**Kick-off: link arm and leaf bracket for our swing gate operator**

Installers need the driven half of the operator's folding arm: the part that joins the motor's crank to the gate leaf. We sell it with new gates and as a spare, 20,000 a year.

**It must fit**
- The crank's fork: 16 mm upright pin, gap 8 to 10 mm.
- The leaf: two M6 bolts at 106 mm centres on a level rail 40 mm high. Holes are drilled on site, and their spacing can be 3 mm out.
- The installation tables: 260 to 330 mm between the arm's two pivots.

**It must do**
- Swing at least 65 degrees to either side of square to the leaf, for gates that open 130 degrees.
- Carry the motor's 150 Nm on a 280 mm crank, in push and pull, without permanent bending. The operator cuts its torque once crank and arm are within 20 degrees of a straight line.
- Survive an 80 kg person standing on it when fitted.
- Leave room for fingers between crank and arm when folded, rather than closing like shears.
- Work for ten years at 20 openings a day, outdoors, from -20 to +55 C, in rain and sun, with no greasing.
- Serve left and right leaves from one stock item. Changing hand on site may take one key.
- Weigh no more than 0.5 kg complete, since it hangs from the crank and the leaf.

**Cost and making**

The aim is a factory cost of 6 euros, tooling apart. We are a light-metal parts maker. Machining time is our bottleneck, so no piece may need more than one clamping on a machining centre. One person assembles and packs the arm at a bench with hand tools.

The crank, its pin and the leaf bolts come with the operator and are not part of this job.

---

**What the gate asks of the arm**

With the crank square to the arm, the force is 150 / 0.28 = 540 N. At 20 degrees from straight it is 150 / (0.28 × sin 20°), about 1,600 N. Both act in push and pull. A person adds 800 N downwards. Ten years is 73,000 openings.

**Decisions**

1. **A bent arm, to keep crank and link apart.** A straight link has no bending from the pull, but it folds flat along the crank. I turn the link through 45 degrees at a radius of 120 mm. The pivots are 291 mm apart, and the bend's centre line stands 44 mm off the line between them. With the link 36 mm wide, its inner flank is 26 mm off that line. The price is a bending moment of 1,600 × 44 = 70 Nm.

2. **Cast aluminium, deeper than its ends.** The fork limits the eye, so both end pads are 7 mm thick. A person on the bend causes 800 × 183 × 108 / 291 = 54 Nm.
   - A steel bar 7 mm thick, at 235 MPa yield, must be 28 mm wide to bear that. It weighs 0.49 kg, which leaves nothing for the bracket.
   - An aluminium bar 7 × 36 mm reaches 54,000 / 294 = 184 MPa. A380 yields at about 160 MPa.
   - So the link is die-cast in A380, and ramps lift it from the pads to a body 15 mm thick.

3. **Metal at the edges.** A solid body adds about 0.11 kg, which uses up the mass allowance, and it is a thick section to cast. A channel 19 mm wide in the underside leaves two flanges about 9 mm wide at mid-height. Its roof is 5 mm thick in the bend. In the straight run the channel is only 6 mm deep, and a recess 13 mm wide and 6 mm deep on top leaves a 3 mm web. At 1,600 N the bend sees 70,400 × 18 / 36,900 + 1,600 / 293 = 40 MPa.

4. **One link for both hands.** The pads lie symmetrically about the middle plane, so the fitter undoes the pivot, turns the link over and refits it. Either the recess or the channel then faces the rain. A notch 5 mm wide in the end of the web joins them, so both drain.

5. **Two ears at the leaf.** A single 5 mm ear puts its centre 7 mm from the link's. The tilting moment of 11.2 Nm presses its hole at 6 × 11,200 / (9.85 × 5²) = 273 MPa, so it yields. Two ears hold the pin at both ends. The worse one, the lower, takes 1,600 × 8 / 14.25 = 900 N over 3.5 mm, or 26 MPa.

6. **A base that spreads the pull.** The base is 120 × 30 × 7 mm. The ears flare to 72 mm at their roots, which leaves 17 mm from root to bolt centre. A pull square to the leaf gives 800 × 17 / 245 = 56 MPa there. Each slot is 10 × 7 mm at the back, so an M6 bolt can shift 2 mm either way and the pair absorbs 4 mm of pitch error.

7. **Dry bushes.** Steel turning in bare aluminium wears it without grease. Two flanged polyamide bushes, 10 × 12 × 4 mm, go into the link, one from each face. Their barrels carry 540 / (10 × 6) = 9 MPa. Their 1 mm flanges keep the painted faces apart. The ear gap is 10 mm, so end play is 10 - 7 - 2 = 1.0 mm, or about 0.7 mm once painted. A bare eye runs aluminium on the crank pin at 540 / (16 × 7) = 5 MPa, and its wear probably sets the arm's life. So the eye has a polyamide bush too, 16.2 × 18 × 7 mm, without a flange to suit the 8 mm fork. If it closes in proportion to the gate bushes' 0.10 mm (decision 8), it loses 0.16 of its 0.2 mm of play. The 0.04 mm left must also cover the tolerances of pin, seat and bore, so the bore's size is not settled.

8. **A bolt that cannot pinch the link.** An ordinary bolt squeezes the ears together and may bear on its thread. This one has a plain shank 21 mm long, and the M8 lock nut stops against the shank's end, 0.5 mm clear of the casting. A hexagonal pocket stops the nut turning, so one 6 mm key does the job. The shank is 9.85 mm in diameter, because I expect the bushes to close by up to 0.10 mm when pressed in, wet and hot. Taking the pull as a point load, the bolt bends at 900 × 6.25 / 94 = 60 MPa.

**Making 20,000 a year with one clamping**

- **Link:** die-cast, parted on its middle plane, with 3 degrees of draft on the edge band and 5 in the pockets. Both bores are drilled and reamed in one clamping: 12 mm for the gate bushes and 18 mm for the eye's. Powder coated with bores masked.
- **Bracket:** die-cast in A380, with the die opening square to the base and one slide for the nut's boss. The gap is cast at 8.2 mm at its root, widening with draft, and milled parallel to 10 mm. In the same clamping the washer's seat is spot-faced and both ears are reamed to 10 H7. Tumbled and powder coated, bores masked.
- **Pivot bolt:** cold headed from 10 mm stainless 304 wire, thread and relief rolled, shank ground, passivated. Turning it from 17 mm bar cuts more than half the metal to chips, which the cost aim rules out.
- **Bought:** two flanged bushes, the eye's plain bush, moulded to order, an ISO 7089 M10 washer and a DIN 985 M8 lock nut, both in stainless steel.

**Putting the arm together**

1. Press a flanged bush into each face of the link's gate end, and the plain bush into the eye, flush with both faces, after the coating oven.
2. Slide that end between the ears.
3. Lay the washer on the upper ear and drop the bolt through.
4. Start the nut by hand on the bolt's tip. Turn the bolt with the key, which draws the nut into its pocket and up to the shank, and tighten to 6 Nm.
5. Check swing and end play, then pack.

**Against the brief**

The three changes called for below, a deeper body, a bend that stands further out and a finger guard, are not yet in the model that follows. All three hold up its release, and so do the bore of the eye's bush and the hold of the leaf bolts, which are still open.

| Target | Verdict |
|---|---|
| Fork and pin | Fork met: eye 7 mm thick in a gap of at least 8. Pin not shown: the bush is bored 16.2 mm, a size to be set anew from the pin's tolerance and trials with pressed, soaked bushes |
| Leaf bolts, 3 mm pitch error | Met: 106 mm centres, 4 mm taken up; base 30 mm high |
| Pivots 260 to 330 mm apart | Met: 291 mm |
| Swing 65 degrees each side | Met with the present bend, to be checked again once it stands further out: 77 degrees toward the bend, where the eye meets the leaf; 85 the other way, at the leaf bolts' heads (92 and 70 by the line between the pivots) |
| 1,600 N without set | To be tested: castings and bolt near 60 MPa at most by hand, with local peaks estimated near 100 MPa at the ear roots; bushes at 27 MPa |
| 80 kg standing | Missed: worst at mid-span, near the recess's end, where 800 × 291 / 4 = 58,200 Nmm gives 58,200 × 8.1 / 3,260 = 145 MPa plus twist, a thin margin on a yield of 160. That is too little to keep a person from a fall: the body must be deeper at mid-span, its depth to be worked out with the twist and a step's jolt, within the 0.1 kg left |
| Finger room | Missed: 26 mm from pivot line to flank at the bend, less toward the elbow. Even a crank as narrow as its 16 mm pin leaves 26 - 8 = 18 mm, where a finger needs 25. The bend must stand further out and the elbow needs a finger guard, both to be worked out and tested with the crank, at the price of more twist under a standing person and of some swing, which has only 70 - 65 = 5 degrees to spare away from the bend |
| Ten years, no grease | To be tested: both pivots run in polyamide, at 9 MPa at the gate and 540 / (16 × 7) = 5 MPa at the eye. The test must run 73,000 openings, in rain and strong light and from -20 to +55 C. The castings' fatigue, above all at the ear roots, is still to be worked out |
| Both hands, one key | Met: the link turns over on symmetrical pads, and a 6 mm key undoes the pivot |
| 0.5 kg | To be weighed again: 0.40 kg before the three changes, which must share the 0.1 kg left |
| 6 euros | Not costed, which must be done with the three changes before release; served by two castings with one clamping each, a headed bolt and small parts from the catalogue, but for the eye's bush |
| One clamping, hand assembly | Met: one each for link and bracket, none for the bolt; a hand press and a key put the arm together |

**Weak spots, all but the last accepted**

- Full torque at 10 degrees from straight gives 3,100 N, which I expect to yield the ear roots. The arm relies on the operator's torque cut.
- Before the eye is pinned, 100 N pressing down on it bends the gate pad to 100 × 273 / 294 = 93 MPa, and more with twist. The fitter must not lean on it.
- The ears' bare bores touch stainless steel, so corrosion there needs a salt-spray test.
- Only 2 mm of metal closes the outer end of each slot at the back, and less at the front. If the leaf bolts slip, the pull along the leaf bears on it. This one stays open: either their grip is shown to hold that pull, or the base must be longer.

design.py (build123d, millimetres) builds the pieces and their assembly, and ends with product, the parts list, where each made piece names the folder of its shop programs. Its other words: bodies: what moves as one, the first standing still; joins: how the copies of a body hold; joints: a tree, each at 0 in the pose drawn; stops: copies that meet at the end of a range; order: each copy with the way it comes from, and how far; show: about six seconds of the product at work; stands: false if it is held, hung or bolted down; mounted: what a wall, door or bench holds; part_of: the larger machine; yearly: how many are made in a year; spec: the ratings, loads, sizes and flows of such a product; tolerances: datums, sizes and fits that matter, by piece.

FILE: design.py
"""Curved link arm and leaf bracket of a swing gate operator."""
from math import cos, radians, sin, tan

from build123d import *


# Link: origin on the gate pivot, in the middle plane; the straight run lies along +X
LINK_W, BAND_T, PAD_T, BODY_T, BEVEL_ANGLE = 36, 6, 7, 15, 33
RUN, BEND_R, BEND_ANGLE, NECK = 158, 120, 45, 55
EYE_PAD, RAMP, RAMP_R = 35, 13, 20
GATE_PAD = 29
EYE_D, EYE_SEAT_D = 16.2, 18  # a flangeless bush in an H7 seat runs on the 16 mm elbow pin of the crank fork, whose gap is 8 to 10
SEAT_D = 12  # H7 seat of the ISO 3547-1 bushes
RECESS_FROM, RECESS_TO, RECESS_W, RECESS_R = 37, 155, 13, 5
WEB_T, WEB_TO, DRAIN_W, DRAIN_L = 3, 160, 5, 10  # web under the recess, notched at its end so that rain runs out whichever face is up
HOLLOW_W, HOLLOW_R, HOLLOW_SETBACK, ROOF_Z = 19, 3, 5, 2.5  # one channel in the underside, between two full-depth flanges
LINK_DRAFT, POCKET_DRAFT, EDGE_R, INSIDE_R = 3, 5, 1, 1.5
EYE = Pos(RUN, -BEND_R) * Rot(0, 0, -BEND_ANGLE) * Pos(NECK, BEND_R)
PADS = [(Location(), GATE_PAD), (EYE * Rot(0, 0, 180), EYE_PAD)]

# Bracket: origin on the pivot, midway between the ears; the base lies toward +Y
BASE_L, BASE_H, BASE_T, BASE_R, STAND_OFF = 120, 30, 7, 5, 21
SLOT_PITCH, SLOT_L, SLOT_W = 106, 10, 7  # slots for M6 leaf bolts, as wide as the coarse clearance hole of ISO 273
EAR_R, EAR_REACH, EAR_ROOT_W, EAR_FLANK = 26, 37, 72, 6
EARS_H, EAR_DRAFT, BASE_DRAFT = 21.4, 1, 3
GAP, CAST_GAP, GAP_TO = 10, 8.2, 20  # cast with draft, then milled parallel from the nose to GAP_TO
SPOT_D, SPOT_Z = 21, 10  # spot face under the washer
BOSS_D, BOSS_Z = 25, -14
POCKET_AF, POCKET_Z, POCKET_R = 13.9, -8.5, 0.5  # hexagon pocket for a DIN 985 M8 nut, which keeps the bolt from turning
PIVOT_D = 10  # H7, reamed through both ears in one pass

# Pivot
BUSH_L, FLANGE_D, FLANGE_T = 4, 18, 1  # a flanged polymer bush in each face of the link
BUSH_GRIP, LEAD_IN = 0.04, 0.4  # oversize of its barrel, and chamfer of barrel and bore
WASHER_BORE, WASHER_D, WASHER_T = 10.5, 20, 2  # ISO 7089 M10
HEAD_D, HEAD_H, HEAD_SIDE, CROWN_D, CROWN_R, HEAD_EDGE_R = 17, 7, 5, 8, 14, 2
SOCKET_AF, SOCKET_DEPTH = 6.1, 4  # ISO 4762 socket for a hexagon key of 6
SHANK_D, SHANK_EDGE_R = PIVOT_D - 0.15, 0.2  # ground shank, which bears in both ears and runs free in the bushes when they are pressed in and swollen by rain
NUT_PLAY = 0.5  # the nut seats on the shank's end, clear of the pocket's floor: it clamps neither ear nor paint
SHANK_L = WASHER_T + SPOT_Z - POCKET_Z + NUT_PLAY
THREAD_D, THREAD_PITCH, BOLT_L = 8, 1.25, 30  # M8, tightened to 6 Nm; its tip and the nut's collar stand up to 4 below the boss
RELIEF_D, RELIEF_L = 6.4, 1.5  # groove that lets the nut run up to the shank
NUT_AF, NUT_HEX_H, NUT_H, NUT_COLLAR_D = 13, 6, 8, 12.2  # DIN 985 M8

# Assembly
LINK_HEADING, SQUARE_HEADING = 223, 270
HALF_SWING = 93  # to each side of square, where the link's flank meets an end of the base; a 130 degree gate uses 65 at most
PULL, PEAK_PULL = 540, 1600  # newtons along the line between the bores: 150 Nm on a crank of 280, square to the link and 20 degrees from straight
HEAD_Z = SPOT_Z + WASHER_T
PIVOT_Z = BOLT_L - HEAD_Z
LINK_Z = PIVOT_Z - GAP / 2 + FLANGE_T + PAD_T / 2


def level_edges(builder, z):
    """The edges of the level faces at height z."""
    return builder.faces().filter_by(Plane.XY).filter_by_position(Axis.Z, z - 0.01, z + 0.01).edges()


def link_strip(width):
    """A round-ended strip along the link's centre line, from the pivot to the eye."""
    with BuildLine() as centre_line:
        run = Line((0, 0), (RUN, 0))
        bend = JernArc(run @ 1, run % 1, BEND_R, -BEND_ANGLE)
        Line(bend @ 1, EYE.position)
    return Face(centre_line.wire().offset_2d(width / 2))


def link_hollow():
    """The channel that cores out the link's underside and drains through the end of the recess"""
    strip = link_strip(HOLLOW_W)
    with BuildPart() as hollow:
        with BuildSketch(Plane.XY.offset(-BODY_T / 2)):
            add(strip)
            for end, pad in PADS:
                with Locations(end):
                    Rectangle(2 * (pad + HOLLOW_SETBACK), LINK_W, mode=Mode.SUBTRACT)
            # rounded corners
            offset(amount=-HOLLOW_R)
            offset(amount=HOLLOW_R)
        extrude(amount=BODY_T / 2 + ROOF_Z, taper=POCKET_DRAFT)
        # the web under the recess, with its drain
        with BuildSketch(Plane.XY.offset(ROOF_Z)):
            Rectangle(2 * WEB_TO, LINK_W)
            with Locations((WEB_TO, 0)):
                SlotOverall(2 * DRAIN_L, DRAIN_W, mode=Mode.SUBTRACT)
            fillet(vertices().group_by(Axis.X)[-1], HOLLOW_R)
        extrude(amount=-WEB_T / 2 - ROOF_Z, taper=POCKET_DRAFT, mode=Mode.SUBTRACT)
        fillet(edges().filter_by(lambda e: e.bounding_box().min.Z > -WEB_T), EDGE_R)
    return hollow.part


def link_casting():
    """The link before its bores: a flat bar with a bevelled body, recessed above and cored out below."""
    outline, hollow = link_strip(LINK_W), link_hollow()
    with BuildPart() as link:
        with BuildSketch():
            add(outline)
        extrude(amount=BAND_T / 2, taper=LINK_DRAFT)
        extrude(faces().sort_by(Axis.Z)[-1], amount=(BODY_T - BAND_T) / 2, taper=90 - BEVEL_ANGLE)
        # a flat pad at each end, with a ramp that blends into pad and body
        for end, pad in PADS:
            with BuildSketch(Plane(end * Plane.XZ.location)):
                Polygon((-LINK_W, PAD_T / 2), (pad, PAD_T / 2), (pad + RAMP, BODY_T / 2), (pad + 2 * RAMP, BODY_T / 2), (pad + 2 * RAMP, BODY_T), (-LINK_W, BODY_T), align=None)
                fillet(vertices().filter_by_position(Axis.X, 0, pad + RAMP + 1), RAMP_R)
            extrude(amount=LINK_W, both=True, mode=Mode.SUBTRACT)
        fillet(edges().filter_by(lambda e: e.center().Z > BAND_T / 2 - 0.1), EDGE_R)
        mirror(about=Plane.XY)
        # recess in the straight run
        with BuildSketch(Plane.XY.offset(BODY_T / 2)):
            with Locations(((RECESS_FROM + RECESS_TO) / 2, 0)):
                RectangleRounded(RECESS_TO - RECESS_FROM, RECESS_W, RECESS_R)
        extrude(amount=(WEB_T - BODY_T) / 2, taper=POCKET_DRAFT, mode=Mode.SUBTRACT)
        fillet(edges(Select.NEW), INSIDE_R)
        fillet(level_edges(link, WEB_T / 2), INSIDE_R)
        # channel in the underside
        add(hollow, mode=Mode.SUBTRACT)
        fillet(edges(Select.LAST).filter_by(lambda e: e.bounding_box().max.Z < -PAD_T / 2), EDGE_R)
    return link.part


def make_link():
    with BuildPart() as link:
        add(link_casting())
        Hole(SEAT_D / 2)
        with Locations(EYE):
            Hole(EYE_SEAT_D / 2)
    return link.part


def bracket_casting():
    """The bracket as it leaves the die, which opens square to the base."""
    nose_y, thinning = STAND_OFF - EAR_REACH, EAR_REACH * tan(radians(EAR_DRAFT))
    flank = (EAR_R * cos(radians(EAR_FLANK)), nose_y + EAR_R * (1 - sin(radians(EAR_FLANK))))
    back = Plane.XZ.offset(-STAND_OFF - BASE_T)
    with BuildPart() as bracket:
        # two round-nosed ears that flare toward the base
        with BuildSketch():
            with BuildLine():
                nose = ThreePointArc((-flank[0], flank[1]), (0, nose_y), flank)
                flare = TangentArc(flank, (EAR_ROOT_W / 2, STAND_OFF), tangent=nose % 1)
                mirror(flare, about=Plane.YZ)
                Line(flare @ 1, (-EAR_ROOT_W / 2, STAND_OFF))
            make_face()
        extrude(amount=EARS_H / 2, both=True)
        with BuildSketch(Plane.YZ):
            Polygon((STAND_OFF, CAST_GAP / 2), (STAND_OFF, EARS_H / 2), (nose_y, EARS_H / 2 - thinning), (nose_y, CAST_GAP / 2 + thinning), align=None)
            mirror(about=Plane.XZ)
        extrude(amount=BASE_L / 2, both=True, mode=Mode.INTERSECT)
        # base
        with BuildSketch(back):
            RectangleRounded(BASE_L, BASE_H, BASE_R)
        extrude(amount=BASE_T, taper=BASE_DRAFT)
        # round the ears' outer edges, their roots and the rim of the base
        fillet(edges().filter_by(lambda e: e.center().Y < STAND_OFF - 0.1 and abs(e.center().Z) > SPOT_Z), EDGE_R)
        front = faces().filter_by(Plane.XZ).sort_by(Axis.Y)[0]
        fillet([edge for root in front.inner_wires() for edge in root.edges()], INSIDE_R)
        fillet(faces().filter_by(Plane.XZ).sort_by(Axis.Y)[0].outer_wire().edges(), EDGE_R)
        # slots
        with BuildSketch(back):
            with GridLocations(SLOT_PITCH, 0, 2, 1):
                SlotOverall(SLOT_L, SLOT_W)
        extrude(amount=BASE_T, taper=-BASE_DRAFT, mode=Mode.SUBTRACT)
        # boss under the lower ear, cored for the nut
        with BuildSketch(Plane.XY.offset(POCKET_Z)):
            Circle(BOSS_D / 2)
        extrude(amount=BOSS_Z - POCKET_Z, taper=POCKET_DRAFT)
        fillet(edges(Select.NEW) + level_edges(bracket, BOSS_Z), EDGE_R)
        with BuildSketch(Plane.XY.offset(BOSS_Z)):
            RegularPolygon(POCKET_AF / 2, 6, major_radius=False)
        extrude(amount=POCKET_Z - BOSS_Z, taper=BASE_DRAFT, mode=Mode.SUBTRACT)
        fillet(edges(Select.LAST) - level_edges(bracket, BOSS_Z), POCKET_R)
    return bracket.part


def make_bracket():
    with BuildPart() as bracket:
        add(bracket_casting())
        with Locations((0, GAP_TO)):
            Box(BASE_L, EAR_REACH, GAP, align=(Align.CENTER, Align.MAX, Align.CENTER), mode=Mode.SUBTRACT)
        with BuildSketch(Plane.XY.offset(SPOT_Z)):
            Circle(SPOT_D / 2)
        extrude(amount=WASHER_T, mode=Mode.SUBTRACT)
        Hole(PIVOT_D / 2)
    return bracket.part


def make_bush():
    """Origin on the back of the flange; the barrel points to -Z."""
    with BuildPart() as bush:
        with BuildSketch():
            Circle(FLANGE_D / 2)
        extrude(amount=FLANGE_T)
        with BuildSketch():
            Circle((SEAT_D + BUSH_GRIP) / 2)
        extrude(amount=FLANGE_T - BUSH_L)
        chamfer(level_edges(bush, FLANGE_T - BUSH_L), LEAD_IN)
        Hole(PIVOT_D / 2)
        chamfer(level_edges(bush, FLANGE_T).sort_by(SortBy.RADIUS)[0], LEAD_IN)
    return bush.part


def make_eye_bush():
    """Origin at mid-length; the end that enters the eye first points to -Z."""
    with BuildPart() as bush:
        with BuildSketch(Plane.XY.offset(-PAD_T / 2)):
            Circle((EYE_SEAT_D + BUSH_GRIP) / 2)
        extrude(amount=PAD_T)
        chamfer(level_edges(bush, -PAD_T / 2), LEAD_IN)
        Hole(EYE_D / 2)
    return bush.part


def bolt_section():
    """Half the bolt's section: radius along X, the axis along Y, origin under the head."""
    thread_from, tip = SHANK_L + RELIEF_L, THREAD_PITCH / 2
    with BuildSketch() as half:
        with BuildLine():
            Polyline((CROWN_D / 2, HEAD_H), (0, HEAD_H), (0, -BOLT_L), (THREAD_D / 2 - tip, -BOLT_L), (THREAD_D / 2, tip - BOLT_L),
                     (THREAD_D / 2, -thread_from), (RELIEF_D / 2, -thread_from), (RELIEF_D / 2, -SHANK_L),
                     (SHANK_D / 2, -SHANK_L), (SHANK_D / 2, 0), (HEAD_D / 2, 0), (HEAD_D / 2, HEAD_SIDE))
            RadiusArc((CROWN_D / 2, HEAD_H), (HEAD_D / 2, HEAD_SIDE), CROWN_R)
        make_face()
        for level, radius in ((HEAD_SIDE, HEAD_EDGE_R), (0, SHANK_EDGE_R), (-SHANK_L, SHANK_EDGE_R)):
            fillet(vertices().filter_by_position(Axis.Y, level - 0.01, level + 0.01), radius)
    return half.sketch


def make_pivot_bolt():
    half = bolt_section()
    with BuildPart() as bolt:
        with BuildSketch(Plane.XZ):
            add(half)
        revolve(axis=Axis.Z)
        with BuildSketch(Plane.XY.offset(HEAD_H)):
            RegularPolygon(SOCKET_AF / 2, 6, major_radius=False)
        extrude(amount=-SOCKET_DEPTH, mode=Mode.SUBTRACT)
    return bolt.part


def make_washer():
    with BuildPart() as washer:
        with BuildSketch():
            Circle(WASHER_D / 2)
            Circle(WASHER_BORE / 2, mode=Mode.SUBTRACT)
        extrude(amount=WASHER_T)
    return washer.part


def make_lock_nut():
    with BuildPart() as nut:
        with BuildSketch():
            RegularPolygon(NUT_AF / 2, 6, major_radius=False)
        extrude(amount=NUT_HEX_H)
        chamfer(level_edges(nut, 0), POCKET_R)
        with BuildSketch(Plane.XY.offset(NUT_HEX_H)):
            Circle(NUT_COLLAR_D / 2)
        extrude(amount=NUT_H - NUT_HEX_H, taper=20)
        Hole(THREAD_D / 2)
    return nut.part


if __name__ == "__main__":
    assembly = Compound(children=[
        Pos(0, 0, PIVOT_Z) * make_bracket(),  # Bracket-1
        Pos(0, 0, LINK_Z) * Rot(0, 0, LINK_HEADING) * make_link(),  # Link-1
        Pos(0, 0, LINK_Z - PAD_T / 2) * Rot(180, 0, 0) * make_bush(),  # Bush-1
        Pos(0, 0, LINK_Z + PAD_T / 2) * make_bush(),  # Bush-2
        Pos(0, 0, LINK_Z) * Rot(0, 0, LINK_HEADING) * EYE * make_eye_bush(),  # Eye bush-1
        Pos(0, 0, PIVOT_Z + SPOT_Z) * make_washer(),  # Washer-1
        Pos(0, 0, PIVOT_Z + HEAD_Z) * make_pivot_bolt(),  # Pivot bolt-1
        Pos(0, 0, PIVOT_Z + POCKET_Z - NUT_PLAY) * Rot(180, 0, 0) * make_lock_nut(),  # Lock nut-1
    ])

SWING = [SQUARE_HEADING + side * HALF_SWING - LINK_HEADING for side in (-1, 1)]
EYE_AT = (Rot(0, 0, LINK_HEADING) * EYE).position
PULL_WAY = EYE_AT.normalized()

product = {
    "name": "Curved link arm for a swing gate operator",
    "yearly": 20000,
    "pieces": {
        # the castings' paint is polyester powder, with the bores masked
        "Bracket": {"folder": "bracket", "material": "aluminium A380", "finish": "#dcdcdc paint"},
        "Link": {"folder": "link", "material": "aluminium A380", "finish": "#dcdcdc paint"},
        "Pivot bolt": {"folder": "pivot_bolt", "material": "stainless steel 304", "finish": "stainless steel",
                       "threads": [{"male": True, "d": THREAD_D, "pitch": THREAD_PITCH, "from": [0, 0, -SHANK_L - RELIEF_L], "to": [0, 0, -BOLT_L]}]},
        "Bush": {"bought": "flanged plain bush 10 x 12 x 4, flange 18 x 1, self-lubricating polyamide", "material": "PA6", "finish": "dark grey plastic", "grams": 0.4},
        "Eye bush": {"bought": "plain bush 16.2 x 18 x 7, self-lubricating polyamide, moulded to order", "material": "PA6", "finish": "dark grey plastic", "grams": 0.4},
        "Washer": {"bought": "ISO7089 M10", "material": "stainless steel 304", "finish": "stainless steel"},
        "Lock nut": {"bought": "nylon-insert nut DIN 985 M8, A4, waxed", "material": "stainless steel 316", "finish": "stainless steel", "grams": 5,
                     "threads": [{"male": False, "d": THREAD_D, "pitch": THREAD_PITCH, "from": [0, 0, 0], "to": [0, 0, NUT_HEX_H]}]},
    },
    "bodies": {"bracket": ["Bracket-1", "Washer-1", "Pivot bolt-1", "Lock nut-1"], "link": ["Link-1", "Bush-1", "Bush-2", "Eye bush-1"]},
    "joins": [["Bush-1", "Link-1", "press"], ["Bush-2", "Link-1", "press"], ["Eye bush-1", "Link-1", "press"]],
    "joints": [{"name": "swing", "type": "hinge", "on": "bracket", "moves": "link", "at": [0, 0, LINK_Z], "axis": [0, 0, 1], "range": SWING}],
    # stops of the loose arm; on a gate the operator's limits come first, then the leaf (77 from square, toward the bend) or its bolts' heads (85)
    "stops": [{"joint": "swing", "at": end, "between": ["Link-1", "Bracket-1"]} for end in SWING],
    "order": [
        {"put": ["Bracket-1"]},
        {"group": "bushed link", "steps": [
            {"put": ["Link-1"]},
            {"put": ["Bush-1"], "from": [0, 0, -1], "travel": 15},
            {"put": ["Bush-2"], "from": [0, 0, 1], "travel": 15},
            {"put": ["Eye bush-1"], "from": [0, 0, 1], "travel": 15}]},
        {"put": ["@bushed link"], "from": [0, -1, 0], "travel": 60},
        {"put": ["Washer-1"], "from": [0, 0, 1], "travel": 15},
        {"put": ["Pivot bolt-1"], "from": [0, 0, 1], "travel": 45},
        {"put": ["Lock nut-1"], "from": [0, 0, -1], "travel": 20},  # started by hand on the tip; the key then draws it into its pocket
    ],
    "show": [{"move": {"swing": 110}, "seconds": 2.5}, {"move": {"swing": -20}, "seconds": 2.5}, {"move": {"swing": 0}, "seconds": 1}],
    "stands": False,
    "mounted": ["Bracket-1"],  # by two M6 bolts of the fitter's; the operator's crank carries and drives the eye
    "part_of": "swing gate operator",
    "tolerances": {
        "Pivot bolt": {"features": [{"at": [SHANK_D / 2, 0, -SHANK_L / 2], "size": "h6", "ra": 0.4}]},
        "Bracket": {"features": [{"at": [PIVOT_D / 2, 0, z], "size": "H7"} for z in (SPOT_Z - 1, POCKET_Z + 1)]},
    },
    "spec": {
        "loads": [{"on": "Link-1", "newtons": newtons, "way": list(PULL_WAY * way), "at": [EYE_AT.X, EYE_AT.Y, LINK_Z]}
                  for newtons in (PULL, PEAK_PULL) for way in (1, -1)]
        + [{"on": "Pivot bolt-1", "newtons": PEAK_PULL, "way": [0, -1, 0], "at": [0, 0, LINK_Z]}],  # pulled square to the leaf
        "mates": [["Bracket-1", f"holes {SLOT_PITCH}"]],
    },
}
